Hi, our rehab lab needs a hand exoskeleton. It sits on the right hand and pushes on the tips of the index finger and thumb while the wearer grasps something real, and it tells our software where those fingertips are. We'll build about ten a year for our own studies. The people who build them also mend them between sessions, so a broken sensor or lead shouldn't mean a new device.

The wearer has to go from a flat hand to a fist, and close on the 57 mm foam ball that we use in every session. Fingertips vary: index 13 to 15 mm thick, thumb 14 to 16 mm. We need each tip's position to about 3 mm, its direction in every sense, and a reading of how hard the device pushes. It should push with 0.17 kg (about 1.7 N) at either tip for a few seconds, and whatever joint does the driving should be rated for 1,800 degrees a second. Keep it under 450 g on the hand, and what is fixed to the hand under 135 mm long, because the forearm stays bare. Power is 12 V from the bench at 12 W on average; short peaks are fine. With the power off it must give way to the wearer, and a stop button on the bench must cut the drive. It's used indoors and dry.

I'd like to stay near $1,500 each for parts and outside work, not counting our own hours. The workshop has a laser cutter, a small CNC mill, filament printers, a lathe and a soldering bench. Local firms do casting, sheet metal, powder printing, moulding, anodising, sewing, grinding and circuit boards, and we buy standard parts from the usual catalogues.

## Design

**1. Touch only the fingertips**

A linkage that follows each knuckle needs its pivots set to every wearer, and its cuffs cover the skin that holds the ball. I arch a chain over each digit instead, and it touches only the tip. A fingertip has three positions and three directions, so each chain has six joints:

- J1 and J2 are parallel hinges.
- J3 and J4 are rolls along the links.
- J5 and J6 form a gimbal at the tip.

The link between J3 and J4 is bent, by 60 degrees on the index and 75 on the thumb. If it were straight, both rolls would share one line and a freedom would be lost.

**2. One motor a digit**

A gearmotor with its encoder weighs 37 g, so twelve would weigh 444 g and nearly use up the mass limit alone. They would also break the cost aim. I drive J1 only; the other five joints follow the finger and are measured.

J2 is free, so the tip's force must pass through its axis. The greatest lever about J1 is therefore the distance from J1 to J2: 109 mm on the index and 85 mm on the thumb.

- Push on the index: 1.67 N × 0.109 m = 0.18 Nm.
- Weight of the chain, estimated at 75 g and hung at J2: 0.08 Nm.
- Together: 0.26 Nm.

A 14 mm, 5 W motor with a 30.2:1 planetary head gives 0.166 Nm rated and 0.48 Nm at stall. With a fifth lost in the gears, that is 0.133 and 0.384 Nm. The push is thus held for seconds, as asked. Twice the ratio would just hold it continuously, but would halve the 1,800 degrees/s and make the drive harder to push back. There is no brake, so the wearer can move it when it is off.

**3. The motor lies on the hinge's own axis**

A motor laid along the hand needs a bevel pair, and its 54 mm of length takes the room of the main board. I put it on J1's axis. The price is that the index motor reaches 66.5 mm to the thumb side.

The hub is carried on both sides: by the gearhead's shaft, and by a stub axle in a 3 × 7 × 3 mm bearing in a separate cheek. A dowel in the cheek runs in a slot of the hub and stops J1 55 degrees to each side of its middle.

**4. The push is read in the first link's neck**

Motor current includes gear friction, so it reads a small push badly. The hub and its arm are one piece of 7075 aluminium with a neck 10 mm wide and 2.4 mm thick, which carries foil gauges on both faces. At stall the stress is at most 6 × 0.48 / (0.010 × 0.0024²) = 50 MPa, a strain of about 0.0007. That is readable and far below yield.

**5. The thumb has its own seat**

The thumb bends in another plane, so its drive stands on a bracket beside and below the plate, with its axis tilted. Its first link is straight. The index link is bent by 45 degrees to clear the knuckles.

The bracket is separate from the plate, so each can be printed with its layers in a good direction. A tab laps under the deck, and five screws in three rows join the two.

**6. Joints that don't add play**

One count of a 12-bit encoder at J2 is 0.088 degrees, or 0.2 mm at a tip 130 mm away. Play matters more than resolution, so every passive joint runs in ball bearings.

- **J2** has two bearings with centres 11 mm apart. One seat is 0.3 mm deeper than its bearing, so clamping the inner rings can't load the balls.
- **J3 and J4** each have the same cartridge: an acetal cap with two bearings 4.5 mm apart. Its spigot and both seats are cut true to each other. A steel shaft clamps inner rings, spacer, bush and nut, and no plastic.
- **J5 and J6** cross in an aluminium block with four 2 × 5 × 2.3 mm bearings. The stops are milled on the block.

**7. Thimbles that close on the finger**

A closed ring fits one finger. Each thimble is an open arch, 18 or 22 mm wide inside, with a pad that slides 5 mm in slots and is clamped by two screws. With the sponge liner free, the gap runs from 11.1 to 16.1 mm on the index and from 12.1 to 17.1 mm on the thumb.

**8. Leads that can be changed**

All ten passive joints use the same 11 × 10 mm encoder board. Five boards form a daisy chain on each digit, joined by separate six-way leads in free loops. At the sensors, each of these that crosses a joint is held clear of its crimps by a rubber boot, or by an open clip with a dab of the same rubber. The six digit plugs on the main board all differ in their number of ways, so none can be swapped. The stop button drops a relay that cuts both drives.

**Making, at ten a year**

- Plate, bracket, most links, housings and thimbles: printed ABS. No tooling pays at this volume. Only bearing seats, cap seats and the holes for dowels and hinge bushes are cut afterwards, which also serves the cost aim.
- Bent links and sensor holders: sintered PA12, because nut slots, stop teeth and thin walls in three planes then need no supports.
- Drive frames, drive cheeks, gimbal forks, carriers and cross blocks: milled 6061.
- Pins, shafts, axles and bushes: turned 303 stainless. Spacers: turned brass.
- Strap and loop: hot-cut tape and webbing. Hand pad and liners: cut foam.
- Bought: gearmotors, 22 bearings, magnets, gauges, connectors, fasteners and the stop button for the bench.

**Assembly and service**

1. Build both roll joints on each bent link, then add fork, cross block, carrier, gimbal boards and thimble.
2. Join this to the first link at J2, and screw on the sensor's cover.
3. Screw each motor to its frame, slide in the gauged beam and close it with the cheek.
4. Put the thumb drive on the bracket and the index drive on the plate; join the two and add the main board.
5. Screw each chain to its beam with two screws, tie the gauge lead and plug in.
6. Fit pad, strap and pull loop.

A thimble comes off with the gimbal in place: first its pad, then two screws. To change a lead, cut out its boots and cast new ones.

**Check against the brief**

- **1.7 N for a few seconds:** met on torque, 0.26 Nm against 0.384 at the index's worst lever. A power limit on the main board ends the full push after an estimated three to four seconds, to spare the motor; that time is to be tested.
- **1,800 degrees/s:** met without load only: 12 V / (0.48 Nm / 1.27 A) = 31.8 rad/s, or 1,820 degrees/s. At rated torque about 1,200 are left. Whether you need the full speed under load is still to be asked; if so, the motor must change.
- **Under 450 g:** met by estimate, 340 g, or about 390 g with prints counted solid.
- **Under 135 mm along the hand:** met, 119 mm.
- **Fingertips of 13 to 15 and 14 to 16 mm:** met.
- **57 mm ball, flat hand to fist:** the chains are laid out round the ball, and J1 swings 110 degrees. To be tested on different hands.
- **Position to 3 mm:** missed by sum, and still to be tested. J1 is measured on the motor, ahead of the gears, and 1 degree of play in them would move a tip 200 mm away by 3.5 mm. Before release each J1 therefore needs a second encoder behind the gears, which isn't drawn yet. Its magnet can sit on the stub axle; still to be worked out are a seat for its board beyond the cheek, its leads in the daisy chain, and another way for the thumb's gauge lead, which passes close to that cheek. It makes the drive wider and draws on the 0.2 W left in the power sum. **All directions:** met, six measured joints a digit.
- **Push reading:** to be calibrated.
- **12 V, 12 W average:** 11.8 W by sum, too close to call met, so to be tested. Two motors at 0.44 A take 10.6 W, and electronics and relay about 1.2 W with the converter's loss. Both motors at stall take 30 W briefly.
- **Gives way when off:** no brake; the force to push it back is to be tested. **Stop button:** met. A latching button with a normally closed contact comes with each device and is wired in at the bench end of the tether. Pressed, it opens the circuit of the relay's coil, and the relay cuts both drives.
- **Repair in the lab:** met for plug-in leads and for the gimbals' boards, which are screwed in. The boards at J2, J3 and J4 are held by cast adhesive and must be cut free, which is to be tested. The strain gauges are bonded on, so a broken one takes a new gauged beam; a broken gauge lead is soldered on anew at its terminal pad. Both repairs have yet to be tried.
- **$1,500:** not costed. Bought parts and outside work must be priced before release.

Weak spots, of which I accept only the first:

- With the index chain stretched out level, its weight leaves only about 0.5 N of continuous push: (0.133 − 0.08) / 0.109.
- The roll bearings sit close together. A 10 N shove against J2's stop puts up to about 10 × 75 / 4.5 = 167 N on one, which can dent its races. The cap must therefore grow, to set its bearings further apart or to take bigger ones.
- The thumb bracket's neck is the weakest place in a sideways knock. Its strength there is still to be worked out, and the neck thickened if it falls short.

design.py (build123d, millimetres) builds the pieces and their assembly, and ends with product, the parts list, where each made piece names the folder of its shop programs. Its other words: bodies: what moves as one, the first standing still; joins: how the copies of a body hold; joints: a tree, each at 0 in the pose drawn; stops: copies that meet at the end of a range; cables: drawn only; order: each copy with the way it comes from, and how far; show: about six seconds of the product at work; stands: false if it is held, hung or bolted down; mounted: what a wall, door or bench holds; prop: only held or worked on; yearly: how many are made in a year; spec: the ratings, loads, sizes and flows of such a product; drives: what moves each axis; tools: tool points with their payload. Part 1 of 3:

FILE: design.py
"""Two-digit fingertip hand exoskeleton: an index and a thumb chain of six joints each, on a plate strapped to the hand.

Hand frame: origin on the index drive's axis, x toward the wrist, y toward the little finger, z out of the back of the hand.
Link frames: x toward the fingertip, y along the hinges, z out of the arch. Flexion turns x toward -z.
"""
from math import atan2, cos, degrees, radians, sin, tan
from types import SimpleNamespace

from build123d import *


X, Y, Z = Vector(1, 0, 0), Vector(0, 1, 0), Vector(0, 0, 1)
ON_BASE = (Align.CENTER, Align.CENTER, Align.MIN)
PLAY = 0.3  # between printed faces that pass each other
SLIP = 0.15  # a side, in printed sockets
LEAD = 0.3  # lead-in chamfers

# ---- Chains
HAND_PITCH = 44
HAND_HEIGHT = 240
INDEX_LEG_1, INDEX_LEG_2, INDEX_KNEE = 68, 50, 45
INDEX_ROLL_LENGTH, INDEX_BEND = 59, 60  # J2 to the crossing of J3 and J4; the angle between them
THUMB_LEG, THUMB_ROLL_LENGTH, THUMB_BEND = 85, 72, 75
GIMBAL_LENGTH = 60  # the crossing to the gimbal's centre
THUMB_AXIS, THUMB_TILT = (92, -37, -76), 130  # the thumb drive on the hand
INDEX_POSE = (18, 46, -34, 40, 32, 64)  # J1 from the drive's base, J2 to J6 from straight
THUMB_POSE = (104, 77, 40, -48, 8, 20)
DRIVE_SWING, INDEX_MID, THUMB_MID = 55, 25, 100  # J1 goes so far to each side of its middle, from a flat hand to a fist
HINGE_RANGE, ROLL_SWING, FORK_RANGE, CARRIER_RANGE = (-25, 105), 90, (-50, 70), (-35, 110)

# ---- Standard parts
BEARING = SimpleNamespace(bore=3, outer=7, width=3, inner_ring=4.3, outer_ring=4.7)  # 683
SMALL_BEARING = SimpleNamespace(bore=2, outer=5, width=2.3, inner_ring=3, outer_ring=3.4)  # 682
BEARING_SEAT = BEARING.outer - 0.02  # a light press fit in plastic
CHEEK_SEAT, SMALL_BEARING_SEAT = BEARING.outer - 0.01, SMALL_BEARING.outer - 0.01  # N7, in aluminium
HINGE_FLOAT, CAP_FLOAT = 0.3, 0.1  # one seat of a pair is so much deeper, so that clamping can't load the balls
MAGNET_D, MAGNET_H, MAGNET_SEAT_D, MAGNET_SEAT = 4, 1.5, 4.1, 1
DOWEL_D, DOWEL_L, DOWEL_LEAD = 2, 6, 0.2
DOWEL_HOLE = DOWEL_D + 0.03  # room for the retaining compound that holds a dowel
PIN_PRESS = 0.03  # interference of a pressed pin
PIN_SLIDE = 0.01  # a journal is this much under its bearing's bore
SMALL_PILOT, SMALL_CLEAR, SMALL_HEAD_ROOM, SMALL_SINK = 1.25, 1.8, 3.3, 1.5  # 1.6 mm thread-forming screws
LARGE_PILOT, LARGE_CLEAR, LARGE_HEAD_ROOM = 1.75, 2.4, 4.6  # 2.2 mm thread-forming screws
FORMING_L, CAP_SCREW_L, SEAT_SCREW_L = 6.5, 8, 4
M2_CLEAR, M2_HEAD_ROOM, M3_CLEAR, M3_HEAD_ROOM = 2.2, 4.4, 3.4, 6.2
M2_WASHER, M3_WASHER, WASHER_PLAY = SimpleNamespace(name="Small washer", bore=2.2, outer=5, t=0.3), SimpleNamespace(name="Washer", bore=3.2, outer=7, t=0.5), 0.4  # ISO 7089
LOOP_WASHER = SimpleNamespace(**{**vars(M3_WASHER), "name": "Loop washer"})
SPRING_WASHER = SimpleNamespace(name="Spring washer", bore=2.2, outer=4, t=0.35, free=0.6)  # a serrated disc spring, drawn flat
INSERT_D, INSERT_L, BAR_INSERT_D, BAR_INSERT_L = 3, 3, 4, 4  # M2 and M3 heat-set inserts

# ---- Drive: motor on +y, base toward -z
MOTOR_D, MOTOR_L, MOTOR_CAP_L = 14, 39, 15
MOTOR_SEAM, MOTOR_RIM = 4, 0.4  # behind the gearhead's front ring; the can's rolled end
MOTOR_OUTLET = (1.5, 9.5, 6)  # the ribbon's outlet on the cap: proud, wide, long
MOTOR_PILOT_D, MOTOR_PILOT_L, MOTOR_SCREW_R, MOTOR_THREAD_L = 6, 2, 5.5, 4.5  # gearhead face
MOTOR_SHAFT_L, MOTOR_FLAT, MOTOR_FLAT_L = 10, 1, 6
MOTOR_SINK_D = 4.5  # ISO 10642 M2
AXIS_HEIGHT, BASE_T, FRAME_W, FRAME_FOOT = 19, 4, 17, 23
HUB_D, HUB_W, HUB_GAP = 16, 18, 0.5
FLANGE_D, FLANGE_T, FLANGE_NECK, FLANGE_BLEND = 18, 3, 10, 3.2
FLANGE_IN = HUB_W / 2 + HUB_GAP
MOTOR_FACE = FLANGE_IN + FLANGE_T
BASE_TOP = BASE_T - AXIS_HEIGHT
SUPPORT_T, SUPPORT_TOP, SUPPORT_LEDGE = 4, 7, 1
BASE_END = -FLANGE_IN - SUPPORT_LEDGE
SUPPORT_SCREW_X, SUPPORT_SCREW_Z, SUPPORT_THREAD_L = 5.5, BASE_TOP - BASE_T / 2, 6
FRAME_SCREWS, FRAME_DOWEL, FRAME_GRIP = [(-4.5, 4), (4.5, 4)], (0, 17), 4
STOP_R, STOP_SLOT_W, STOP_SLOT_DEPTH = 5.5, 2.5, 2
SET_SCREW_Y, SET_SCREW_L, SET_SCREW_THREAD_L = 5.5, 5, 9
AXLE_IN, AXLE_COLLAR, AXLE_OUT = 6, 0.4, 4  # the stub axle, from the hub's face
AXLE_JOURNAL = BEARING.bore - 0.02  # the cheek's bearing slides on, with low-strength retaining compound
BEAM_W, NECK_T, NECK_END, NECK_BLEND = 10, 2.4, 15, 2.5
TANG_T, TANG_END, TANG_SCREWS, TANG_SEAT = 4, 31, (21.5, 27.5), 4
GAUGE_X, GAUGE_SIZE, TERMINAL_SIZE = 12.5, (4, 6, 0.2), (4, 2.2, 0.2)
TIE_LUG_X, TIE_LUG_L, TIE_LUG_W, TIE_LUG_H = 23, 6, 3, 2.6  # anchors the gauges' lead on the link

# ---- First links and hinge
SLEEVE_W, SLEEVE_H, SLEEVE_R, ROOT_START, ROOT_END = 14, 13, 1.5, 18, 45
LINK_W, LINK_H, LINK_R, LINK_KNEE_R, TENON_L = 8, 7.5, 1.5, 2, 11
TENON_SCREW, TENON_SINK = 5.5, 1.2
THUMB_ROOT_W, THUMB_SHANK_W, THUMB_SHANK_H = 13, 10, 9
HINGE_W, HINGE_H, HINGE_NOSE, HINGE_BACK, HINGE_R = 14, 14, 6.5, 15, 2.5
FORK_SLEEVE_END, FORK_SLEEVE_H = 35, 11
TONGUE_T, TONGUE_H, CHEEK_IN = 5, 10, 3
HEEL_ANGLE = 75  # the radial face on the tongue that stops extension
BEARING_LIP_D, BEARING_RECESS_D, BEARING_RECESS = 5.6, 9, 0.5
CHEEK_SCREW_X = -12
CHEEK_DOWELS, CHEEK_DOWEL_L, CHEEK_DOWEL_OUT, CHEEK_DOWEL_HOLE_L = [(-9, -4), (-9, 4)], 14, 2, 2.5  # they hold the two bearings and the sensor's cover in line
COVER_L, COVER_DEPTH = 16.5, 9
COVER_SCREWS, COVER_FLANGE_T = [(-12, -4), (-12, 4)], 4
CLIP_L, CLIP_W, CLIP_H = 4, 11, 2.4
CLIP_SLOT_W, CLIP_SLIT, HOOK_GAP, HOOK_BEAD = 5.4, 1.6, 1.1, 0.3  # the clips are open, so that a finished lead is laid in
CLIP_LIFT = 0.5  # a ribbon's middle over the face
ROOT_CLIP, FORK_CLIPS, HOUSING_CLIPS = 42, (-33, -18), (18, 24)
THUMB_CLIP = 64

# ---- Encoder boards
ENCODER_W, ENCODER_L, ENCODER_T, ENCODER_EDGE = 11, 10, 1, 0.7
CHIP_ROOM = 1.5  # magnet to board: the chip and its air gap
ENCODER_SCREWS = (-ENCODER_W / 2, ENCODER_W / 2)  # in a half-round notch of each short edge
SOCKET_W, SOCKET_L, SOCKET_H, PLUG_OUT = 7.1, 2.9, 1.75, 1.2  # Hirose DF52, six ways, side entry
SOCKET_MOUTH, SOCKET_WALL, SOCKET_FLOOR = 4.3, 0.3, 0.8  # the two sockets stand back to back
PLUG_WINDOW_W, PLUG_WINDOW_H = 7, 2.2  # lets a plug through a wall
LEAD_LEVEL = ENCODER_T + SOCKET_H / 2  # a lead's middle over the chip's side of its board
WINDOW_SILL, WINDOW_HEAD = LEAD_LEVEL - PLUG_WINDOW_H / 2, LEAD_LEVEL + PLUG_WINDOW_H / 2
BOOT_ROOT, BOOT_KEY_W, BOOT_L, BOOT_TIP = 1.5, 8, 3, (5, 1.6)  # a lead's strain relief: its dovetail in the window, and its taper outside
BOOT_FACE, BOOT_POST = SOCKET_MOUTH + PLUG_OUT + BOOT_ROOT, 1.2  # the window at J5: from the board's middle, and its posts
CUP_D, CUP_H, CUP_STEP, MAGNET_ROOM_D = 5.6, 1.9, 0.3, 6.6  # the pins' magnet cups
MAGNET_PROUD = MAGNET_H - MAGNET_SEAT
SPACER_D, SPACER_BORE, SPACER_L = 4.2, 3.1, 1.5
BUSH_BORE, BUSH_LEAD, HINGE_BUSH_D, HINGE_COLLAR_D = BEARING.bore + 0.03, 0.15, 4.5, 5.1
HINGE_PIN_L, HINGE_PIN_THREAD = HINGE_W - 0.2, 5
HINGE_BOARD = HINGE_W / 2 + CUP_H + MAGNET_PROUD + CHIP_ROOM

# ---- Roll joints: x runs from the housing's end face toward the bent link
HOUSING_W, HOUSING_START, HOUSING_END, HOUSING_R = 14, 10, 40, 1.5
ROLL_SLEEVE_W, ROLL_SLEEVE_L = 15, 25
CAP_W, CAP_T, CAP_R, CAP_SPIGOT_D, CAP_SPIGOT_L = 15, 4, 2.5, 9.5, 4
CAP_SEAT_D, CAP_SEAT_L = CAP_SPIGOT_D + 0.1, CAP_SPIGOT_L + 0.2
CAP_SCREW, CAP_SINK, CAP_BOSS_D, CAP_REBATE, CAP_REBATE_R = 4.9, 0.7, 9, 1.5, 0.6
CAP_BORE, CAP_CHAMFER, CAP_SEAT_LEAD = SPACER_D + 2 * PLAY, 0.2, 0.15  # the bore keeps the spacer within reach of the shaft's chamfer
LINK_FACE = 2 * (BEARING.width + SPACER_L) - CAP_SPIGOT_L
SHAFT_HEAD_L, SHAFT_L, SHAFT_THREAD_L, SHAFT_FLATS = 4.5, 17.5, 5.5, 5
ROLL_BUSH_D, ROLL_FLANGE_D, ROLL_FLANGE_T, BOND_LINE = 5, 8.5, 0.7, 0.1
ROLL_BOARD = CAP_SPIGOT_L + SHAFT_HEAD_L + MAGNET_PROUD + CHIP_ROOM
HOUSING_ROOM, ROLL_SLEEVE_ROOM = 23, 17  # the hollows end here
LID_T, LID_SCREW_Y, LID_FRONT_SCREW, LID_BACK_SCREW = 3, 4.4, 6.5, 3.5
HOUSING_LID, ROLL_SLEEVE_LID = (1, 29), (4, ROLL_SLEEVE_L)
BENT_W, BENT_R, BENT_KNEE_R = 9.5, 2, 2
NUT_WALL, NUT_FLATS, NUT_HEX_H, NUT_H = 4, 5.5, 2.4, 4  # ISO 10511 M3
TOOTH_ANGLE, TOOTH_R, TOOTH_ROOT_ANGLE = 20, 7.2, 40

# ---- Gimbal: J5 is z, J6 is y
CROSS, ARM_IN, ARM_OUT, ARM_W = 11, 5.8, 8, 6
FORK_LENGTH, FORK_BASE_T, FORK_BASE_W, FORK_WAIST, FORK_SINK, FORK_SCREW_Z = 17, 2, 8, 8, 1, 3.2
CARRIER_LENGTH, CARRIER_BASE_T, CARRIER_BASE_L, CARRIER_WAIST, CARRIER_FLARE_R, CARRIER_SCREW_Z = 16.5, 2.5, 16, 6, 10, 5.3
PIN_D, JOURNAL_D, CROSS_RELIEF_D, CROSS_RELIEF, CROSS_THREAD_L = 3, SMALL_BEARING.bore - PIN_SLIDE, 3.8, 0.2, 4.5
PIN_PITCH, PIN_RELIEF_D, PIN_RELIEF, PIN_FLOAT = 0.35, 2.5, 0.9, 0.05  # M3 fine; the head seats while the shoulder is still this far off the bearing
PIN_HEAD_D, PIN_HEAD_H, PIN_SLOT_W, PIN_SLOT_DEPTH = 4, 1.3, 1, 0.6
PIN_CUP_H = CUP_H - CUP_STEP
GIMBAL_BOARD = ARM_OUT + PIN_CUP_H + MAGNET_PROUD + CHIP_ROOM
HOLDER_IN, HOLDER_WALL, HOLDER_FOOT_T, HOLDER_FOOT_W, HOLDER_LEDGE = 8.4, 1.8, 2, 9, 2
HOLDER_CORNER = (-2, 4)  # the fork's arm swings up to the first x, and the carrier's up to the second
SEAT_RIM, SEAT_STOP_W, SEAT_BOSS_D = 1, 4, 3.6
THIMBLE_L, THIMBLE_TOP_L, THIMBLE_TOP_T, THIMBLE_WALL, THIMBLE_BEVEL = 14, 19, 4, 2, 3
THIMBLE_CROWN, THIMBLE_GRIP, PEG_D, PEG_L = 3.5, 1.7, 3, 1.5  # the roof over the nail, and under its screws' heads
THIMBLE_MOUTH = 0.5  # a chamfer where the finger goes in
INDEX_THIMBLE_H, THUMB_THIMBLE_H = 22, 23
INDEX_BORE, THUMB_BORE = 18, 22
PAD_SCREW_H, PAD_SCREW_PITCH = 3.7, 6
PAD_T, PAD_H, PAD_CHEEK_T, PAD_BEVEL, PAD_ROOT = 2.4, 7, 4, 1.5, 1.2
PAD_IN, PAD_OUT = 3, 2  # the pad's travel in its slots: with the liner it grips an index 12 to 17 thick and a thumb 13 to 18
LINER_SIZE, LINER_T, LINER_R = 12, 2, 1.5

# ---- Plate and bracket, in the hand frame
PLATE_FRONT, PLATE_BACK, PLATE_SIDE, PLATE_FAR, PLATE_UNDER = -14, 17, -24, 22, -36
PLATE_TOP = -AXIS_HEIGHT
WALL_T, WALL_BOTTOM = 4, -47.5
WING = [(21, -27), (31, -28.5), (33, -24.5), (43, -26), (44, -29), (54, -29.5), (56, -24.5), (68, -28), (72, -34.5), (79, -38.5), (77, -43), (58, PLATE_UNDER)]
WING_HOLE, WING_HOLE_D = (60, -29), 2.5
CHANNEL_Y, CHANNEL_Z = (-17, 13), (-29.5, -23.5)
CHANNEL_END, CHANNEL_WALL = 9, 3  # it stops short of the deck's root and of the bar's slot
DECK_END = 75
HAUNCH_END, HAUNCH_BOTTOM, HAUNCH_W = 48, -35, 12  # the deck is as deep as the bar, and has a rib beside it
BAR_FRONT, BAR_OUT, BAR_IN, BAR_TOP, BAR_BOTTOM, BAR_R = -9, -31, -11, -21, -28, 2
BAR_SCREWS = [(30, -17), (69, -17)]  # their heads lie clear of the main board's pins
TAB_FRONT, TAB_END, TAB_TOP, TAB_R = 50, 11, -24, 3  # the bar's half lap under the deck
TAB_SCREWS, TAB_GRIP = [(56, -5), (56, 5), (69, 5)], 4
BRACKET_FRONT, BRACKET_BACK, BRACKET_PAD, BRACKET_PAD_T, BRACKET_R = 81, 105, (-24, 23), 7, 2.5
STRAP_W, STRAP_T, STRAP_X = 25, 1.5, 1.5
LOOP_AT, LOOP_TILT, LOOP_W, LOOP_HALF, LOOP_R = (30.5, -25.5, -34.7), 38, 15, 12, 2.5
LOOP_PLY, LOOP_HOLE = STRAP_T + 0.05, 3.2  # the ends lap by 23, are box-stitched, and take the screw through both plies
LOOP_PATH = [((LOOP_PLY - LOOP_HALF, -8), 0), ((LOOP_PLY - LOOP_HALF, -LOOP_PLY), LOOP_R), ((LOOP_HALF, -LOOP_PLY), LOOP_R), ((LOOP_HALF, -12), 8), ((7, -21), LOOP_R),
             ((-LOOP_HALF, -20), LOOP_R), ((-LOOP_HALF, 0), LOOP_R + LOOP_PLY), ((7.5, 0), 0)]
LUG_L, LUG_DROP, LUG_R, LUG_EDGE_R = 11, 5.5, 2.5, 1  # the loop's seat under the bar: it faces outward, and ends above the pad's skin face
STRAP_PATH = [((32, -72.4), 0), ((68, -72.4), 12.4), ((68, -33), 8), ((-19, -33), 4), ((-19, -52), 14), ((22, -74), 30), ((69.6, -74), 14), ((69.6, -46), 0)]  # hook and loop: the ends overlap under the palm
FOAM_Y, FOAM_T, FOAM_R = (-13, 52), 3, 4
TIE_X, TIE_W, TIE_T, TIE_TOP = 79.5, 2.5, 1, -19.2

# ---- Main board, in the hand frame
BOARD_X, BOARD_Y, BOARD_T, BOARD_LIFT, BOARD_R = (12, 75), (-21, 23), 1.6, 4, 2
BOARD_SCREWS = [(x, y) for x in (15.5, 71.5) for y in (-6, 18.5)]
BOARD_TOP = PLATE_TOP + BOARD_LIFT + BOARD_T
TRIMMER, TRIMMERS = (9.5, 4.8, 10), [(18.5, -17.5, 0), (18.5, -12, 0)]  # 3296W
RELAY, RELAY_AT = (20.2, 10, 11), (35.3, -14.8, 0)  # Axicom D2n
TETHER_HEADER, TETHER_AT = (25.4, 8.9, 9), (63.5, -7, 90)  # 14-way box header
PH = SimpleNamespace(name="PH", pitch=2, ends=3.9, width=4.5, height=6, header="B{}B-PH-K", rating="2 A", contacts="SPH-002T crimps for 30 to 24 AWG")  # JST
ZH = SimpleNamespace(name="ZH", pitch=1.5, ends=3, width=3.5, height=4.5, header="B{}B-ZR", rating="1 A", contacts="SZH-003T crimps for 32 to 28 AWG")


def port(name, series, ways, at):
    return SimpleNamespace(name=name, series=series, ways=ways, at=at, size=((ways - 1) * series.pitch + series.ends, series.width, series.height))


# Index, then thumb. No two have the same number of ways, so that the leads can't be swapped
GAUGE_PORTS = port("Four-way", ZH, 4, (55.5, 19, 0)), port("Five-way", ZH, 5, (63.5, 12, 0))
MOTOR_PORTS = port("Six-way", PH, 6, (49, -12, 90)), port("Seven-way", PH, 7, (55, -12, 90))
CHAIN_PORTS = port("Eight-way", ZH, 8, (26, 19, 0)), port("Nine-way", ZH, 9, (42, 19, 0))
PORTS = (*GAUGE_PORTS, *MOTOR_PORTS, *CHAIN_PORTS)
HEADER_WALL, HEADER_FLOOR, PLUG_PROUD = 0.6, 1.5, 4
FINE, WIDE, FINE_T, WIDE_T = 0.635, 1.27, 0.6, 1.2  # stranded ribbons, 30 and 26 AWG: their pitches, and over their insulation
PLUG_GRIP = 0.02  # a plug is this much wider than its socket
TETHER_FLOOR = (80, 5)
BALL_D, BALL_AT, BALL_POLE, BALL_SEAM = 57, (-29, 15, -94), (-1, 2, -10), 0.3  # what the hand grasps, and its mould's seam


# ---------------------------------------------------------------- Features
def polar(radius, angle):
    return Vector(radius * cos(radians(angle)), radius * sin(radians(angle)))


def both(size):
    return (-size / 2, size / 2)


def block(xs, ys, zs, mode=Mode.ADD):
    """A box between two values of each coordinate."""
    with Locations(tuple((a + b) / 2 for a, b in (xs, ys, zs))):
        Box(*(abs(b - a) for a, b in (xs, ys, zs)), mode=mode)


def boss(at, way, d, length):
    with Locations(Plane(at, z_dir=way)):
        Cylinder(d / 2, length, align=ON_BASE)


def bore(at, way, d, depth, lead=0, point=False):
    """A hole from a face along way, with a lead-in at its mouth, and a drill's point if asked."""
    with Locations(Plane(at, z_dir=way)):
        Cylinder(d / 2, depth, align=ON_BASE, mode=Mode.SUBTRACT)
        if lead:
            Cone(d / 2 + lead, d / 2, lead, align=ON_BASE, mode=Mode.SUBTRACT)
        if point:
            with Locations((0, 0, depth)):
                Cone(d / 2, 0, 0.3 * d, align=ON_BASE, mode=Mode.SUBTRACT)


def screw_seat(at, way, clear, length, head_room, sink):
    """A counterbored clearance hole."""
    bore(at, way, clear, length)
    bore(at, way, head_room, sink)


def section(x, width, height, radius, z=0):
    """A rounded section across a link."""
    with BuildSketch(Plane.YZ.offset(x)) as outline:
        with Locations((0, z)):
            RectangleRounded(width, height, radius)
    return outline.sketch


def socket(mouth, depth, width, height, radius, z=0):
    """A rounded pocket along x with a lead-in; a negative depth runs toward -x."""
    lead = LEAD if depth > 0 else -LEAD
    extrude(section(mouth, width, height, radius, z), depth, dir=X, mode=Mode.SUBTRACT)
    loft([section(mouth, width + 2 * LEAD, height + 2 * LEAD, radius + LEAD, z), section(mouth + lead, width, height, radius, z)], mode=Mode.SUBTRACT)


def swing_room(plane, width, first, last):
    """What an arm with a round end sweeps between two angles. Its straight edges are the joint's stops."""
    half, reach = width / 2, 4 * width
    start, end = polar(half, first - 90), polar(half, last + 90)
    with BuildSketch(plane) as room:
        Circle(half + PLAY)
        Polygon(start, start + polar(reach, first), polar(reach, (first + last) / 2), end + polar(reach, last), end, align=None)
    return room.sketch


def sector(plane, inner, outer, middle, half_angle):
    with BuildSketch(plane) as ring:
        Polygon((0, 0), *[polar(2 * outer, middle + k * half_angle / 2) for k in range(-2, 3)], align=None)
        Circle(outer, mode=Mode.INTERSECT)
        Circle(inner, mode=Mode.SUBTRACT)
    return ring.sketch


def turned(*points):
    """The half section of a round piece, as (radius, z)."""
    with BuildSketch(Plane.XZ) as half:
        Polygon(*points, align=None)
    return half.sketch


def band(plane, path, thickness):
    """The edge view of webbing that runs through corners, each with its radius."""
    left, right = [], []
    points = [Vector(*p) for p, _ in path]
    for k, (corner, (_, radius)) in enumerate(zip(points, path)):
        into = (corner - points[k - 1] if k else points[1] - corner).normalized()
        out = (points[k + 1] - corner).normalized() if radius else into
        turn = atan2(into.cross(out).Z, into.dot(out))
        run, middle = radius * abs(tan(turn / 2)), (into + out).normalized()
        crown = corner + Z.cross(middle) * (radius / cos(turn / 2) - radius) * (1 if turn > 0 else -1)
        for side, edge in ((thickness / 2, left), (-thickness / 2, right)):
            edge.append([p + Z.cross(way) * side for p, way in ((corner - into * run, into), (crown, middle), (corner + out * run, out))])
    with BuildSketch(plane) as outline:
        with BuildLine():
            for edge in (left, right):
                for before, after in zip(edge, edge[1:]):
                    Line(before[2], after[0])
                for arc in edge[1:-1]:
                    ThreePointArc(*arc)
            Line(left[0][0], right[0][0])
            Line(left[-1][0], right[-1][0])
        make_face()
    return outline.sketch


def bent_bar(first, second, angle, width, height, radius, knee):
    """A bar that comes along x to the origin and leaves it bent toward -z."""
    with BuildPart() as bar:
        with BuildLine() as path:
            FilletPolyline((-first, 0, 0), (0, 0, 0), (X * second).rotate(Axis.Y, angle), radius=knee + height / 2)
        sweep(section(-first, width, height, radius), path.line)
    return bar.part


def ribbon_clip(x, z, way):
    """Two fingers on the face at z: a ribbon goes edgewise through their slit. They slope, so that they print upright without support."""
    with BuildSketch(Plane((x, 0, z), x_dir=way * Y, z_dir=X)) as fingers:
        Trapezoid(CLIP_W, CLIP_H, 45, align=(Align.CENTER, Align.MIN))
        Trapezoid(CLIP_SLOT_W, (CLIP_SLOT_W - CLIP_SLIT) / 2, 45, align=(Align.CENTER, Align.MIN), mode=Mode.SUBTRACT)
        Rectangle(CLIP_SLIT, CLIP_H, align=(Align.CENTER, Align.MIN), mode=Mode.SUBTRACT)
    extrude(fingers.sketch, CLIP_L / 2, both=True)
    block((x - CLIP_L / 2, x + CLIP_L / 2), both(CLIP_W), (z, z - way * SLEEVE_R))


def ribbon_hook(x, z, side):
    """The clip under a link that is printed on its side: a ribbon slides in from that side of y, past a bead."""
    half, tip = CLIP_SLOT_W / 2, CLIP_SLOT_W / 2 + 0.5
    hook = [(-CLIP_W / 2, -SLEEVE_R), (-CLIP_W / 2, 0), (CLIP_H - CLIP_W / 2, CLIP_H), (tip, CLIP_H), (tip, HOOK_GAP), (half, HOOK_GAP - HOOK_BEAD), (half - 0.5, HOOK_GAP),
            (-half, HOOK_GAP), (-half, -SLEEVE_R)]
    with BuildSketch(Plane.YZ.offset(x)) as outline:
        Polygon(*[(side * y, z - down) for y, down in hook][::-side], align=None)
    extrude(outline.sketch, CLIP_L / 2, both=True)


def boot_key(face):
    """The dovetail behind a lead's window. z of the face points out of the wall, and x lies across the ribbon."""
    with BuildSketch(Plane(face.origin, x_dir=face.x_dir, z_dir=-face.y_dir)) as key:
        Polygon((-BOOT_KEY_W / 2, -BOOT_ROOT), (BOOT_KEY_W / 2, -BOOT_ROOT), (PLUG_WINDOW_W / 2, 0), (-PLUG_WINDOW_W / 2, 0), align=None)
    return key.sketch


def keyed_window(face):
    extrude(boot_key(face), PLUG_WINDOW_H / 2, both=True, mode=Mode.SUBTRACT)


# ---------------------------------------------------------------- Plate, bracket and straps
THUMB_DRIVE = Pos(*THUMB_AXIS) * Rot(THUMB_TILT, 0, 0)
INDEX_DRIVE = Rot(0, 0, 180)
LOOP_PLACE = Pos(*LOOP_AT) * Rot(LOOP_TILT, 0, 0)
LOOP_SEAT = LOOP_PLACE * Pos(0, STRAP_T / 2, 0) * Rot(90, 0, 0)  # z points into the loop


def drive_seat(drive, depth):
    """Holes for a drive frame's screws and dowel."""
    down = -Plane(drive).z_dir
    for x, y in FRAME_SCREWS:
        bore((drive * Pos(x, y, -AXIS_HEIGHT)).position, down, M3_CLEAR, FRAME_GRIP)
        bore((drive * Pos(x, y, -AXIS_HEIGHT - FRAME_GRIP)).position, down, M3_WASHER.outer + WASHER_PLAY, depth)
    bore((drive * Pos(*FRAME_DOWEL, -AXIS_HEIGHT)).position, down, DOWEL_D + 2 * SLIP, DOWEL_L - BASE_T + 0.5, LEAD)


def bar_tab(play):
    """The outline of the bar's tab, on its lap face."""
    with BuildSketch(Plane.XY.offset(TAB_TOP)) as tab:
        with Locations((TAB_FRONT - play, BAR_IN)):
            Rectangle(DECK_END - TAB_FRONT + play, TAB_END - BAR_IN + play, align=Align.MIN)
        fillet(tab.vertices().group_by(Axis.Y)[-1].sort_by(Axis.X)[0], TAB_R + play)
    return tab.sketch


def make_dorsal_plate():
    wall_in = PLATE_SIDE + WALL_T
    with BuildPart() as plate:
        with BuildSketch(Plane.YZ.offset(PLATE_FRONT)) as front:
            Polygon((PLATE_SIDE, PLATE_TOP), (PLATE_FAR, PLATE_TOP), *WING, (wall_in, PLATE_UNDER), (wall_in, WALL_BOTTOM), (PLATE_SIDE, WALL_BOTTOM), align=None)
            fillet([v for v in front.vertices() if abs(v.X - wall_in) + abs(v.Y - PLATE_UNDER) > 1], 0.8)
            with Locations(WING_HOLE):
                Circle(WING_HOLE_D / 2, mode=Mode.SUBTRACT)
        extrude(amount=PLATE_BACK - PLATE_FRONT)
        block((PLATE_BACK, DECK_END), (PLATE_SIDE, PLATE_FAR), (BAR_BOTTOM, PLATE_TOP))
        with BuildSketch(Plane.XZ.offset(-BAR_IN - HAUNCH_W)):
            Polygon((PLATE_BACK, HAUNCH_BOTTOM), (HAUNCH_END, BAR_BOTTOM), (PLATE_BACK, BAR_BOTTOM), align=None)
        extrude(amount=HAUNCH_W)
        extrude(bar_tab(PLAY), BAR_BOTTOM - TAB_TOP, mode=Mode.SUBTRACT)
        block((PLATE_FRONT, BAR_FRONT - CHANNEL_WALL), CHANNEL_Y, CHANNEL_Z, Mode.SUBTRACT)
        block((PLATE_FRONT, CHANNEL_END), (BAR_IN + CHANNEL_WALL, CHANNEL_Y[1]), CHANNEL_Z, Mode.SUBTRACT)
        block((BAR_FRONT, DECK_END), (PLATE_SIDE, BAR_IN), (BAR_BOTTOM - PLAY, BAR_TOP), Mode.SUBTRACT)
        extrude(band(Plane.YZ.offset(STRAP_X), [(STRAP_PATH[1][0], 0), *STRAP_PATH[2:4], (STRAP_PATH[4][0], 0)], STRAP_T + 0.5), STRAP_W / 2 + 0.5, both=True, mode=Mode.SUBTRACT)  # strap tunnel
        drive_seat(INDEX_DRIVE, PLATE_TOP - PLATE_UNDER)
        for x, y in BAR_SCREWS:
            bore((x, y, PLATE_TOP), -Z, M3_CLEAR, PLATE_TOP - BAR_TOP)
        for x, y in TAB_SCREWS:
            screw_seat((x, y, PLATE_TOP), -Z, M3_CLEAR, PLATE_TOP - TAB_TOP, M3_WASHER.outer + WASHER_PLAY, PLATE_TOP - TAB_TOP - TAB_GRIP)
        for x, y in BOARD_SCREWS:
            bore((x, y, PLATE_TOP), -Z, INSERT_D, INSERT_L + 2)
    return plate.part


def make_thumb_bracket():
    def on_pad(y, depth):
        at = (THUMB_DRIVE * Pos(0, -y, -AXIS_HEIGHT - depth)).position
        return (at.Y, at.Z)

    def on_loop(across):
        at = (LOOP_SEAT * Pos(0, across, 0)).position
        return (at.Y, at.Z)

    with BuildPart() as lug:
        with BuildSketch(Plane.YZ.offset(LOOP_AT[0])) as wedge:
            Polygon(on_loop(LOOP_W / 2 + 1.5), on_loop(-LUG_DROP), (BAR_IN - LUG_EDGE_R, BAR_BOTTOM), (BAR_IN - LUG_EDGE_R, BAR_BOTTOM + LUG_R), align=None)
            fillet(wedge.vertices().sort_by(Axis.Y)[0], LUG_R)
        extrude(amount=LUG_L / 2, both=True)
        fillet([e for e in lug.edges() if abs(e.center().X - LOOP_AT[0]) > 1 and e.center().Z < BAR_BOTTOM], LUG_EDGE_R)
    with BuildPart() as bracket:
        with BuildSketch(Plane.YZ.offset(BRACKET_FRONT)) as web:
            Polygon((BAR_IN, BAR_TOP), (BAR_OUT, BAR_TOP), on_pad(BRACKET_PAD[0], 0), on_pad(BRACKET_PAD[1], 0), on_pad(BRACKET_PAD[1], BRACKET_PAD_T), on_pad(4, BRACKET_PAD_T), (BAR_IN, BAR_BOTTOM), align=None)
            fillet([v for v in web.vertices() if v.Y < BAR_BOTTOM - 1], BRACKET_R + 0.5)
        extrude(amount=BRACKET_BACK - BRACKET_FRONT)
        front = bracket.faces().sort_by(Axis.X)[0]
        fillet(front.edges().filter_by(GeomType.LINE).sort_by(Axis.Y)[0], BRACKET_R - 0.5)
        with BuildSketch(Plane.YZ.offset(BAR_FRONT)) as bar:
            with Locations((BAR_OUT, BAR_BOTTOM)):
                Rectangle(BAR_IN - BAR_OUT, BAR_TOP - BAR_BOTTOM, align=Align.MIN)
            fillet(bar.vertices().group_by(Axis.X)[0].sort_by(Axis.Y)[0], BAR_R)
        extrude(amount=BRACKET_FRONT + BRACKET_R - BAR_FRONT)
        extrude(bar_tab(0), BAR_BOTTOM - TAB_TOP)
        add(lug.part)
        bore(LOOP_SEAT.position, -Plane(LOOP_SEAT).z_dir, BAR_INSERT_D, BAR_INSERT_L + 1.5)
        drive_seat(THUMB_DRIVE, 25)
        for x, y in BAR_SCREWS:
            bore((x, y, BAR_TOP), -Z, BAR_INSERT_D, BAR_INSERT_L + 1)
        for x, y in TAB_SCREWS:
            bore((x, y, TAB_TOP), -Z, BAR_INSERT_D, TAB_TOP - BAR_BOTTOM)
    return bracket.part


def make_palm_strap():
    with BuildPart() as strap:
        extrude(band(Plane.XY, STRAP_PATH, STRAP_T), STRAP_W / 2, both=True)
    return strap.part


def make_pull_loop():
    with BuildPart() as loop:
        extrude(band(Plane.XY, LOOP_PATH, STRAP_T), LOOP_W / 2, both=True)
        bore((0, STRAP_T / 2, 0), -Y, LOOP_HOLE, LOOP_PLY + STRAP_T)
    return loop.part


def make_hand_pad():
    with BuildPart() as pad:
        with BuildSketch():
            RectangleRounded(STRAP_W, FOAM_Y[1] - FOAM_Y[0], FOAM_R)
            with Locations([(-x - STRAP_X, -y - sum(FOAM_Y) / 2) for x, y in FRAME_SCREWS]):
                Circle(M3_HEAD_ROOM / 2, mode=Mode.SUBTRACT)  # lets a key through to the drive's screws
        extrude(amount=FOAM_T)
    return pad.part


# ---------------------------------------------------------------- Drive
def make_drive_frame():
    with BuildPart() as frame:
        with BuildSketch(Plane.XZ.offset(-MOTOR_FACE)) as flange:
            Circle(FLANGE_D / 2)
            Rectangle(FLANGE_NECK, AXIS_HEIGHT, align=(Align.CENTER, Align.MAX))
            with Locations((0, BASE_TOP)):
                Rectangle(FRAME_W, BASE_T, align=(Align.CENTER, Align.MAX))
            fillet([v for v in flange.vertices() if abs(abs(v.X) - FLANGE_NECK / 2) < 0.01], FLANGE_BLEND)
        extrude(amount=FLANGE_T)
        block(both(FRAME_W), (BASE_END, FRAME_FOOT), (-AXIS_HEIGHT, BASE_TOP))
        bore((0, MOTOR_FACE, 0), -Y, MOTOR_PILOT_D, FLANGE_T, LEAD)
        for side in (-1, 1):
            bore((side * MOTOR_SCREW_R, FLANGE_IN, 0), Y, M2_CLEAR, FLANGE_T, (MOTOR_SINK_D - M2_CLEAR) / 2)
            bore((side * SUPPORT_SCREW_X, BASE_END, SUPPORT_SCREW_Z), Y, 2, SUPPORT_THREAD_L + 1, point=True)
        bore((0, BASE_END, SUPPORT_SCREW_Z), Y, DOWEL_HOLE, DOWEL_L / 2 + 1, DOWEL_LEAD, point=True)
        for x, y in FRAME_SCREWS:
            bore((x, y, -AXIS_HEIGHT), Z, 3, BASE_T)
        bore((*FRAME_DOWEL, -AXIS_HEIGHT), Z, DOWEL_HOLE, BASE_T, DOWEL_LEAD)
    return frame.part


def stop_pin_at(middle):
    return polar(STOP_R, middle + 180)


def make_drive_cheek():
    outside = -FLANGE_IN - SUPPORT_T
    with BuildPart() as cheek:
        block(both(FRAME_W), (outside, -FLANGE_IN), (-AXIS_HEIGHT, SUPPORT_TOP))
        block(both(FRAME_W), (BASE_END, -FLANGE_IN), (-AXIS_HEIGHT, BASE_TOP), Mode.SUBTRACT)
        bore((0, -FLANGE_IN, 0), -Y, CHEEK_SEAT, BEARING.width, LEAD)
        bore((0, -FLANGE_IN, 0), -Y, BEARING_LIP_D, SUPPORT_T)
        for middle in (INDEX_MID, THUMB_MID):
            bore((stop_pin_at(middle).X, outside, stop_pin_at(middle).Y), Y, DOWEL_HOLE, SUPPORT_T, DOWEL_LEAD)
        bore((0, BASE_END, SUPPORT_SCREW_Z), -Y, DOWEL_HOLE, SUPPORT_T, DOWEL_LEAD)
        for x in (-SUPPORT_SCREW_X, SUPPORT_SCREW_X):
            bore((x, outside, SUPPORT_SCREW_Z), Y, M2_CLEAR, SUPPORT_T)
    return cheek.part


STOP_SLOT_SWING = DRIVE_SWING - degrees((STOP_SLOT_W - DOWEL_D) / 2 / STOP_R)


def make_torque_beam():
    with BuildPart() as beam:
        with BuildSketch(Plane.XZ) as side:
            Circle(HUB_D / 2)
            Rectangle(TANG_END, NECK_T, align=(Align.MIN, Align.CENTER))
            fillet([v for v in side.vertices() if 0 < v.X < HUB_D / 2], NECK_BLEND)
            with Locations((NECK_END, 0)):
                Rectangle(TANG_END - NECK_END, TANG_T, align=(Align.MIN, Align.CENTER))
                with GridLocations(0, NECK_T + 2 * NECK_BLEND, 1, 2):
                    Circle(NECK_BLEND, mode=Mode.SUBTRACT)
        extrude(amount=BEAM_W / 2, both=True)
        boss((0, -HUB_W / 2, 0), Y, HUB_D, HUB_W)
        for way, d in ((-1, BEARING.bore - PIN_PRESS), (1, BEARING.bore)):  # the stub axle is pressed in, the motor's shaft slides in
            bore((0, way * HUB_W / 2, 0), -way * Y, d, HUB_W / 2, LEAD)
        with BuildSketch(Plane.XZ.offset(HUB_W / 2)):
            SlotArc(Edge.make_circle(STOP_R, start_angle=180 - STOP_SLOT_SWING, end_angle=180 + STOP_SLOT_SWING), STOP_SLOT_W)
        extrude(amount=-STOP_SLOT_DEPTH, mode=Mode.SUBTRACT)
        bore((0, SET_SCREW_Y, HUB_D / 2), -Z, 3, SET_SCREW_THREAD_L + 1, point=True)
        for x in TANG_SCREWS:
            bore((x, 0, -TANG_T / 2), Z, 2, TANG_T)
    return beam.part


def axle_ends():
    """Points of the stub axle from each tip to its collar, which stops on the hub at z = 0."""
    r, journal = BEARING.bore / 2, AXLE_JOURNAL / 2
    return ([(r - LEAD, -AXLE_IN), (r, LEAD - AXLE_IN), (r, 0), (SPACER_D / 2, 0)],
            [(journal - LEAD, AXLE_OUT), (journal, AXLE_OUT - LEAD), (journal, AXLE_COLLAR), (SPACER_D / 2, AXLE_COLLAR)])


def collared(ends, bore_d=0):
    """A round piece that rises from both its ends to a collar, with a bore if asked."""
    low, high = ends
    with BuildPart() as piece:
        revolve(turned((0, low[0][1]), *low, *reversed(high), (0, high[0][1])))
        if bore_d:
            for (_, z), way in ((low[0], Z), (high[0], -Z)):
                bore((0, 0, z), way, bore_d, high[0][1] - low[0][1], BUSH_LEAD)
    return piece.part


def make_stub_axle():
    return collared(axle_ends())


# ---------------------------------------------------------------- First links and hinge
def root_socket(width, height, side):
    """The sleeve that takes the torque beam's tang. On one side of y a lug takes the tie of the gauges' lead."""
    extrude(section(ROOT_START, width, height, SLEEVE_R), ROOT_END - ROOT_START)
    socket(ROOT_START, TANG_END - ROOT_START, BEAM_W + 2 * SLIP, TANG_T + 2 * SLIP, SLIP, SLIP)
    for x in TANG_SCREWS:
        bore((x, 0, -height / 2), Z, M2_CLEAR, (height + TANG_T) / 2 + 0.8)
    with BuildSketch(Plane.XY.offset(-TANG_SEAT)) as seat:
        SlotCenterPoint((sum(TANG_SCREWS) / 2, 0), (TANG_SCREWS[1], 0), M2_WASHER.outer + WASHER_PLAY)
    extrude(seat.sketch, -height, mode=Mode.SUBTRACT)
    block([TIE_LUG_X + v for v in both(TIE_LUG_L)], (side * width / 2, side * (width / 2 + TIE_LUG_H)), both(TIE_LUG_W))
    block([TIE_LUG_X + v for v in both(TIE_W + 2 * SLIP)], (side * width / 2, side * (width / 2 + TIE_T + PLAY)), both(TIE_LUG_W), Mode.SUBTRACT)


def link_socket(mouth, way):
    """Takes an end of the proximal link, with its screw from the far side."""
    socket(mouth, way * TENON_L, LINK_W + 2 * SLIP, LINK_H + 2 * SLIP, LINK_R)
    screw_seat((mouth + way * TENON_SCREW, -SLEEVE_W / 2, 0), Y, LARGE_CLEAR, SLEEVE_W / 2, LARGE_HEAD_ROOM, TENON_SINK)


def make_root_sleeve():
    with BuildPart() as sleeve:
        root_socket(SLEEVE_W, SLEEVE_H, -1)
        link_socket(ROOT_END, -1)
        ribbon_hook(ROOT_CLIP, -SLEEVE_H / 2, -1)
    return sleeve.part


def make_proximal_link():
    first, second = INDEX_LEG_1 - ROOT_END, INDEX_LEG_2 - FORK_SLEEVE_END
    with BuildPart() as link:
        add(bent_bar(first + TENON_L, second + TENON_L, INDEX_KNEE, LINK_W, LINK_H, LINK_R, LINK_KNEE_R))
        chamfer([e for f in link.faces().filter_by(GeomType.PLANE) if f.area < LINK_W * LINK_H and len(f.edges()) == 8 for e in f.edges()], LEAD)
        for at in (polar(first + TENON_SCREW, 180), polar(second + TENON_SCREW, -INDEX_KNEE)):
            bore((at.X, -LINK_W / 2, at.Y), Y, LARGE_PILOT, FORMING_L - 0.5)
    return link.part


def cheek_outline(y):
    with BuildSketch(Plane.XZ.offset(-y)) as outline:
        with Locations(((HINGE_NOSE - HINGE_BACK) / 2, 0)):
            RectangleRounded(HINGE_NOSE + HINGE_BACK, HINGE_H, HINGE_R)
    return outline.sketch


def cheek_bearing(way, depth):
    at = (0, way * HINGE_W / 2, 0)
    bore(at, -way * Y, BEARING_LIP_D, HINGE_W / 2 - CHEEK_IN)
    bore(at, -way * Y, BEARING_SEAT, depth, LEAD)


def hinge_head():
    """The fixed cheek of J2, and the web whose faces stop the tongue."""
    with BuildPart() as head:
        extrude(cheek_outline(-HINGE_W / 2), HINGE_W / 2 + CHEEK_IN, dir=Y)
        extrude(swing_room(Plane.XZ, TONGUE_H, -HINGE_RANGE[1], -HINGE_RANGE[0]), CHEEK_IN, both=True, mode=Mode.SUBTRACT)
        extrude(sector(Plane.XZ, TONGUE_H / 2, HINGE_H, 0, HEEL_ANGLE - HINGE_RANGE[0]), CHEEK_IN, both=True, mode=Mode.SUBTRACT)
        cheek_bearing(-1, BEARING.width)
        for x, z in CHEEK_DOWELS:
            bore((x, CHEEK_IN, z), -Y, DOWEL_D - PIN_PRESS, CHEEK_IN + HINGE_W / 2, DOWEL_LEAD)
        bore((CHEEK_SCREW_X, CHEEK_IN, 0), -Y, SMALL_PILOT, FORMING_L - 1.5)
        for x, z in COVER_SCREWS:
            bore((x, -HINGE_W / 2, z), Y, SMALL_PILOT, FORMING_L - 1)
    return head.part


def make_hinge_fork():
    with BuildPart() as fork:
        extrude(section(-FORK_SLEEVE_END, SLEEVE_W, FORK_SLEEVE_H, SLEEVE_R), FORK_SLEEVE_END - HINGE_BACK + 1)
        extrude(cheek_outline(CHEEK_IN), HINGE_W, dir=Y, mode=Mode.SUBTRACT)
        add(hinge_head())
        link_socket(-FORK_SLEEVE_END, 1)
        for x in FORK_CLIPS:
            ribbon_clip(x, -FORK_SLEEVE_H / 2, -1)
    return fork.part


def make_thumb_link():
    with BuildPart() as link:
        root_socket(THUMB_ROOT_W, THUMB_SHANK_H, 1)
        loft([section(ROOT_END, THUMB_ROOT_W, THUMB_SHANK_H, SLEEVE_R), section(THUMB_LEG - HINGE_BACK, THUMB_SHANK_W, THUMB_SHANK_H, SLEEVE_R)])
        add(Pos(THUMB_LEG, 0, 0) * hinge_head())
        ribbon_hook(THUMB_CLIP, -THUMB_SHANK_H / 2, 1)
    return link.part


def make_hinge_cheek():
    with BuildPart() as cheek:
        extrude(cheek_outline(CHEEK_IN), HINGE_W / 2 - CHEEK_IN, dir=Y)
        cheek_bearing(1, BEARING.width + HINGE_FLOAT)
        bore((0, HINGE_W / 2, 0), -Y, BEARING_RECESS_D, BEARING_RECESS)
        screw_seat((CHEEK_SCREW_X, HINGE_W / 2, 0), -Y, SMALL_CLEAR, HINGE_W / 2, SMALL_HEAD_ROOM, SMALL_SINK)
        for x, z in CHEEK_DOWELS:
            bore((x, CHEEK_IN, z), Y, DOWEL_HOLE, CHEEK_DOWEL_HOLE_L, DOWEL_LEAD, point=True)
    return cheek.part


def cover_window(way):
    return Plane((0, -HINGE_BOARD - LEAD_LEVEL, way * HINGE_H / 2), x_dir=X, z_dir=way * Z)


def make_hinge_cover():
    """Stands on the hinge's two dowels. The board is screwed to a ledge at each end of its pocket, and its leads leave through a notch above and below."""
    face, ledge, roof = -HINGE_W / 2, -HINGE_BOARD - ENCODER_T, -HINGE_BOARD - WINDOW_HEAD
    with BuildPart() as cover:
        with BuildSketch(Plane.XZ.offset(-face)):
            RectangleRounded(COVER_L, HINGE_H, HINGE_R)
        extrude(amount=COVER_DEPTH)
        with BuildSketch(Plane.XZ.offset(-face)):
            with Locations((-HINGE_BACK / 2, 0)):
                RectangleRounded(HINGE_BACK, HINGE_H, HINGE_R)
        extrude(amount=COVER_FLANGE_T)
        block(both(ENCODER_W - 2 * ENCODER_EDGE), (roof, face), both(ENCODER_L + 2 * SLIP), Mode.SUBTRACT)
        for x in ENCODER_SCREWS:
            boss((x, roof, 0), Y, SMALL_HEAD_ROOM, ledge - roof)
            bore((x, ledge, 0), -Y, SMALL_PILOT, SEAT_SCREW_L - ENCODER_T + 0.4)
            bore((x, face, 0), -Y, SMALL_HEAD_ROOM, face - ledge)
        block(both(ENCODER_W + 2 * SLIP), (ledge, face), both(ENCODER_L + 2 * SLIP), Mode.SUBTRACT)
        block(both(PLUG_WINDOW_W), (roof, face), both(HINGE_H), Mode.SUBTRACT)
        for way in (-1, 1):
            keyed_window(cover_window(way))
        for x, z in CHEEK_DOWELS:
            bore((x, face, z), -Y, DOWEL_HOLE, CHEEK_DOWEL_HOLE_L, DOWEL_LEAD, point=True)
        for x, z in COVER_SCREWS:
            bore((x, face, z), -Y, SMALL_CLEAR, COVER_FLANGE_T)
    return cover.part


def make_board_keeper():
    """Bonded into the cover behind J2's board. Its ears close the cover's notches up to the leads' windows."""
    ys = (-HINGE_BOARD, -HINGE_W / 2)
    with BuildPart() as keeper:
        block(both(PLUG_WINDOW_W - 2 * SLIP), (ys[0] - WINDOW_SILL, ys[1]), both(HINGE_H))
        block(both(ENCODER_W), ys, both(ENCODER_L))
        block(both(ENCODER_W), (ys[0] - WINDOW_SILL, ys[0]), both(ENCODER_L + 2 * PLAY), Mode.SUBTRACT)
        block(both(ENCODER_W - 3 * ENCODER_EDGE), (ys[0], ys[0] + CHIP_ROOM), both(ENCODER_L - ENCODER_EDGE), Mode.SUBTRACT)
        block(both(ENCODER_W), (ys[0], ys[0] + CHIP_ROOM), both(SMALL_HEAD_ROOM + 2 * SLIP), Mode.SUBTRACT)
        bore((0, ys[0], 0), Y, MAGNET_ROOM_D, ys[1] - ys[0])
    return keeper.part

def magnet_cup(z):
    """Points of a pin's head that ends at z in the seat of its magnet."""
    return [(CUP_D / 2, z - 0.2), (CUP_D / 2 - 0.2, z), (MAGNET_SEAT_D / 2, z), (MAGNET_SEAT_D / 2, z - MAGNET_SEAT)]


def head_step(shank, head):
    """Points of the step under a head, which bears on a bearing's inner ring only."""
    return [(shank / 2, 0), (SPACER_D / 2, 0), (SPACER_D / 2, CUP_STEP), (head / 2, CUP_STEP)]


def hinge_pin_shank():
    d = BEARING.bore - PIN_SLIDE
    return [(d / 2 - 0.2, -HINGE_PIN_L), (d / 2, LEAD - HINGE_PIN_L), *head_step(d, CUP_D)]


def make_hinge_pin():
    with BuildPart() as pin:
        revolve(turned((0, -HINGE_PIN_L), *hinge_pin_shank(), *magnet_cup(CUP_H), (0, CUP_H - MAGNET_SEAT)))
        bore((0, 0, -HINGE_PIN_L), Z, 2, HINGE_PIN_THREAD + 1, point=True)
    return pin.part


def hinge_bush_ends():
    """Points of the bush from each end to its collar, which stops on the tongue at z = 0. Both ends meet inner rings."""
    r, end = SPACER_D / 2, -TONGUE_T - SPACER_L
    return ([(r, end), (r, -TONGUE_T - 0.5), (HINGE_BUSH_D / 2, -TONGUE_T), (HINGE_BUSH_D / 2, 0), (HINGE_COLLAR_D / 2, 0)],
            [(r, SPACER_L), (r, SPACER_L - 0.5), (HINGE_COLLAR_D / 2, SPACER_L - 0.5)])


def make_hinge_bush():
    return collared(hinge_bush_ends(), BUSH_BORE)


def make_spacer():
    with BuildPart() as spacer:
        Cylinder(SPACER_D / 2, SPACER_L, align=ON_BASE)
        bore((0, 0, 0), Z, SPACER_BORE, SPACER_L)
    return spacer.part


# ---------------------------------------------------------------- Roll joints
def lid_screws(span):
    return [-LID_FRONT_SCREW, LID_BACK_SCREW - span[1]]


def plug_window(zs):
    """The way for one of a roll encoder's two leads."""
    block((-ROLL_BOARD - WINDOW_HEAD, -ROLL_BOARD - WINDOW_SILL), both(PLUG_WINDOW_W), zs, Mode.SUBTRACT)


def roll_window(z):
    return Plane((-ROLL_BOARD - LEAD_LEVEL, 0, z), x_dir=Y, z_dir=(0, 0, z))


def roll_body(width, length, room, lid, side):
    """A roll joint's housing, from its end face toward -x: cap seat, board slots, a window in the roof, and an opening toward -z."""
    top = ENCODER_L / 2
    with BuildPart() as body:
        with BuildSketch(Plane.YZ) as outline:
            Rectangle(width, width)
            fillet(outline.vertices().group_by(Axis.Y)[-1], HOUSING_R)
        extrude(amount=-length)
        bore((0, 0, 0), -X, CAP_SEAT_D, CAP_SEAT_L, LEAD)
        bore((0, 0, 0), -X, MAGNET_ROOM_D, ROLL_BOARD)
        block((-room, CHIP_ROOM - ROLL_BOARD), both(ENCODER_W - 2 * ENCODER_EDGE), (-width / 2, top), Mode.SUBTRACT)
        block((-ROLL_BOARD - ENCODER_T - 2 * SLIP, -ROLL_BOARD), both(ENCODER_W + 2 * SLIP), (-width / 2, top), Mode.SUBTRACT)
        plug_window((top, width / 2))
        for y in (-CAP_SCREW, CAP_SCREW):
            bore((0, y, CAP_SCREW), -X, SMALL_PILOT, CAP_SCREW_L - CAP_T + CAP_SINK + 0.8)
        for x in lid_screws(lid):
            bore((x, side * LID_SCREW_Y, -width / 2), Z, SMALL_PILOT, FORMING_L - 0.9)
    return body.part


def roll_lid(width, room, span, side):
    """Closes a housing. Its rib holds the board down, and its lip locates it."""
    under = -width / 2 - LID_T
    inside = both(ENCODER_W - 2 * ENCODER_EDGE - 2 * SLIP)
    with BuildPart() as lid:
        block((-span[1], -span[0]), both(width), (under, -width / 2))
        chamfer(lid.edges().group_by(Axis.Z)[0], 0.5)
        block((-ROLL_BOARD - WINDOW_SILL, CHIP_ROOM - ROLL_BOARD - SLIP), inside, (-width / 2, -ENCODER_L / 2))
        block((SLIP - room, 1.5 - room), inside, (-width / 2, 1 - width / 2))
        plug_window((under, -width / 2))
        keyed_window(roll_window(under))
        for x in lid_screws(span):
            screw_seat((x, side * LID_SCREW_Y, under), Z, SMALL_CLEAR, LID_T, SMALL_HEAD_ROOM, SMALL_SINK)
    return lid.part


def make_roll_housing():
    with BuildPart() as housing:
        with BuildSketch(Plane.XZ):
            Circle(TONGUE_H / 2)
            Rectangle(HOUSING_START, TONGUE_H, align=(Align.MIN, Align.CENTER))
            Polygon((0, 0), (HOUSING_START, 0), (HOUSING_START, HINGE_H / 2), (HINGE_H / 2 / tan(radians(HEEL_ANGLE)), HINGE_H / 2), align=None)
        extrude(amount=TONGUE_T / 2, both=True)
        add(Pos(HOUSING_END, 0, 0) * roll_body(HOUSING_W, HOUSING_END - HOUSING_START, HOUSING_ROOM, HOUSING_LID, -1))
        for way in (-1, 1):
            bore((0, way * TONGUE_T / 2, 0), -way * Y, HINGE_BUSH_D - PIN_PRESS, TONGUE_T / 2, 0.2)
        for x in HOUSING_CLIPS:
            ribbon_clip(x, HOUSING_W / 2, 1)
    return housing.part


def make_housing_lid():
    return roll_lid(HOUSING_W, HOUSING_ROOM, HOUSING_LID, -1)


def make_roll_sleeve():
    with BuildPart() as sleeve:
        add(roll_body(ROLL_SLEEVE_W, ROLL_SLEEVE_L, ROLL_SLEEVE_ROOM, ROLL_SLEEVE_LID, 1))
        keyed_window(roll_window(ROLL_SLEEVE_W / 2))
        block((-ROLL_SLEEVE_L, FORK_SINK - ROLL_SLEEVE_L), both(FORK_BASE_W + 2 * SLIP), both(ROLL_SLEEVE_W), Mode.SUBTRACT)
        for z in (-FORK_SCREW_Z, FORK_SCREW_Z):
            bore((FORK_SINK - ROLL_SLEEVE_L, 0, z), X, LARGE_PILOT, FORMING_L - FORK_BASE_T + 0.8)
    return sleeve.part


def make_sleeve_lid():
    with BuildPart() as lid:
        add(roll_lid(ROLL_SLEEVE_W, ROLL_SLEEVE_ROOM, ROLL_SLEEVE_LID, 1))
        block((-ROLL_SLEEVE_L, FORK_SINK + PLAY - ROLL_SLEEVE_L), both(FORK_BASE_W + 2 * PLAY), (-ROLL_SLEEVE_W / 2, -ARM_OUT - PLAY), Mode.SUBTRACT)
    return lid.part


OUTER_SEAT_L = CAP_T - LINK_FACE + SPACER_L + BEARING.width + CAP_FLOAT


def cap_head_rooms():
    """The cap screws' heads lie in slots that run out at the corners."""
    with BuildSketch(Plane.YZ.offset(CAP_T - CAP_SINK)) as slots:
        for way in (-1, 1):
            SlotCenterPoint((way * (CAP_SCREW + 2), CAP_SCREW + 2), (way * CAP_SCREW, CAP_SCREW), SMALL_HEAD_ROOM)
    return slots.sketch


def make_bearing_cap():
    """Its spigot, the face behind it and both bearing seats run true to each other."""
    floor = CAP_T - CAP_REBATE
    with BuildPart() as cap:
        extrude(section(0, CAP_W, CAP_W, CAP_R), CAP_T)
        boss((0, 0, 0), -X, CAP_SPIGOT_D, CAP_SPIGOT_L)
        chamfer(cap.edges().group_by(Axis.X)[0], CAP_CHAMFER)
        extrude(sector(Plane.YZ.offset(floor), CAP_BOSS_D / 2, CAP_W, -90, ROLL_SWING + TOOTH_ANGLE), CAP_REBATE, mode=Mode.SUBTRACT)  # its ends stop the roll
        fillet([e for e in cap.edges().filter_by(Axis.X) if e.center().X > floor and e.center().Z > 0 and abs(e.center().Y) < CAP_BOSS_D / 2], CAP_REBATE_R)
        bore((CAP_T, 0, 0), -X, CAP_BORE, CAP_T + CAP_SPIGOT_L)
        bore((-CAP_SPIGOT_L, 0, 0), X, BEARING_SEAT, BEARING.width, CAP_SEAT_LEAD)
        bore((CAP_T, 0, 0), -X, BEARING_SEAT, OUTER_SEAT_L, CAP_SEAT_LEAD)
        for y in (-CAP_SCREW, CAP_SCREW):
            bore((0, y, CAP_SCREW), X, SMALL_CLEAR, CAP_T)
        extrude(cap_head_rooms(), CAP_SINK, dir=X, mode=Mode.SUBTRACT)
    return cap.part


def make_roll_shaft():
    """Its hexagon head takes a socket wrench with the magnet in place."""
    r = BEARING.bore / 2
    with BuildPart() as shaft:
        with BuildSketch(Plane.XY.offset(CUP_STEP)):
            RegularPolygon(SHAFT_FLATS / 2, 6, major_radius=False)
        extrude(amount=SHAFT_HEAD_L - CUP_STEP)
        revolve(turned((0, -SHAFT_L), (r - 0.4, -SHAFT_L), (r, 0.4 - SHAFT_L), *head_step(BEARING.bore, SHAFT_FLATS)[:-1], (0, CUP_STEP)))
        bore((0, 0, SHAFT_HEAD_L), -Z, MAGNET_SEAT_D, MAGNET_SEAT)
    return shaft.part


def roll_bush_ends():
    """Points of the bush from each end to its flange, which lies on the bent link at z = 0."""
    r = ROLL_BUSH_D / 2
    return ([(r - 0.2, -NUT_WALL), (r, LEAD - NUT_WALL), (r, 0), (ROLL_FLANGE_D / 2, 0)],
            [(SPACER_D / 2, SPACER_L), (SPACER_D / 2, ROLL_FLANGE_T), (ROLL_FLANGE_D / 2, ROLL_FLANGE_T)])


def make_roll_bush():
    """Knurled and bonded into the link. It reaches from the inner ring to the nut, so that the shaft clamps steel only."""
    return collared(roll_bush_ends(), BUSH_BORE)


SECOND_LEG = GIMBAL_LENGTH - FORK_LENGTH + FORK_SINK - ROLL_SLEEVE_L - LINK_FACE
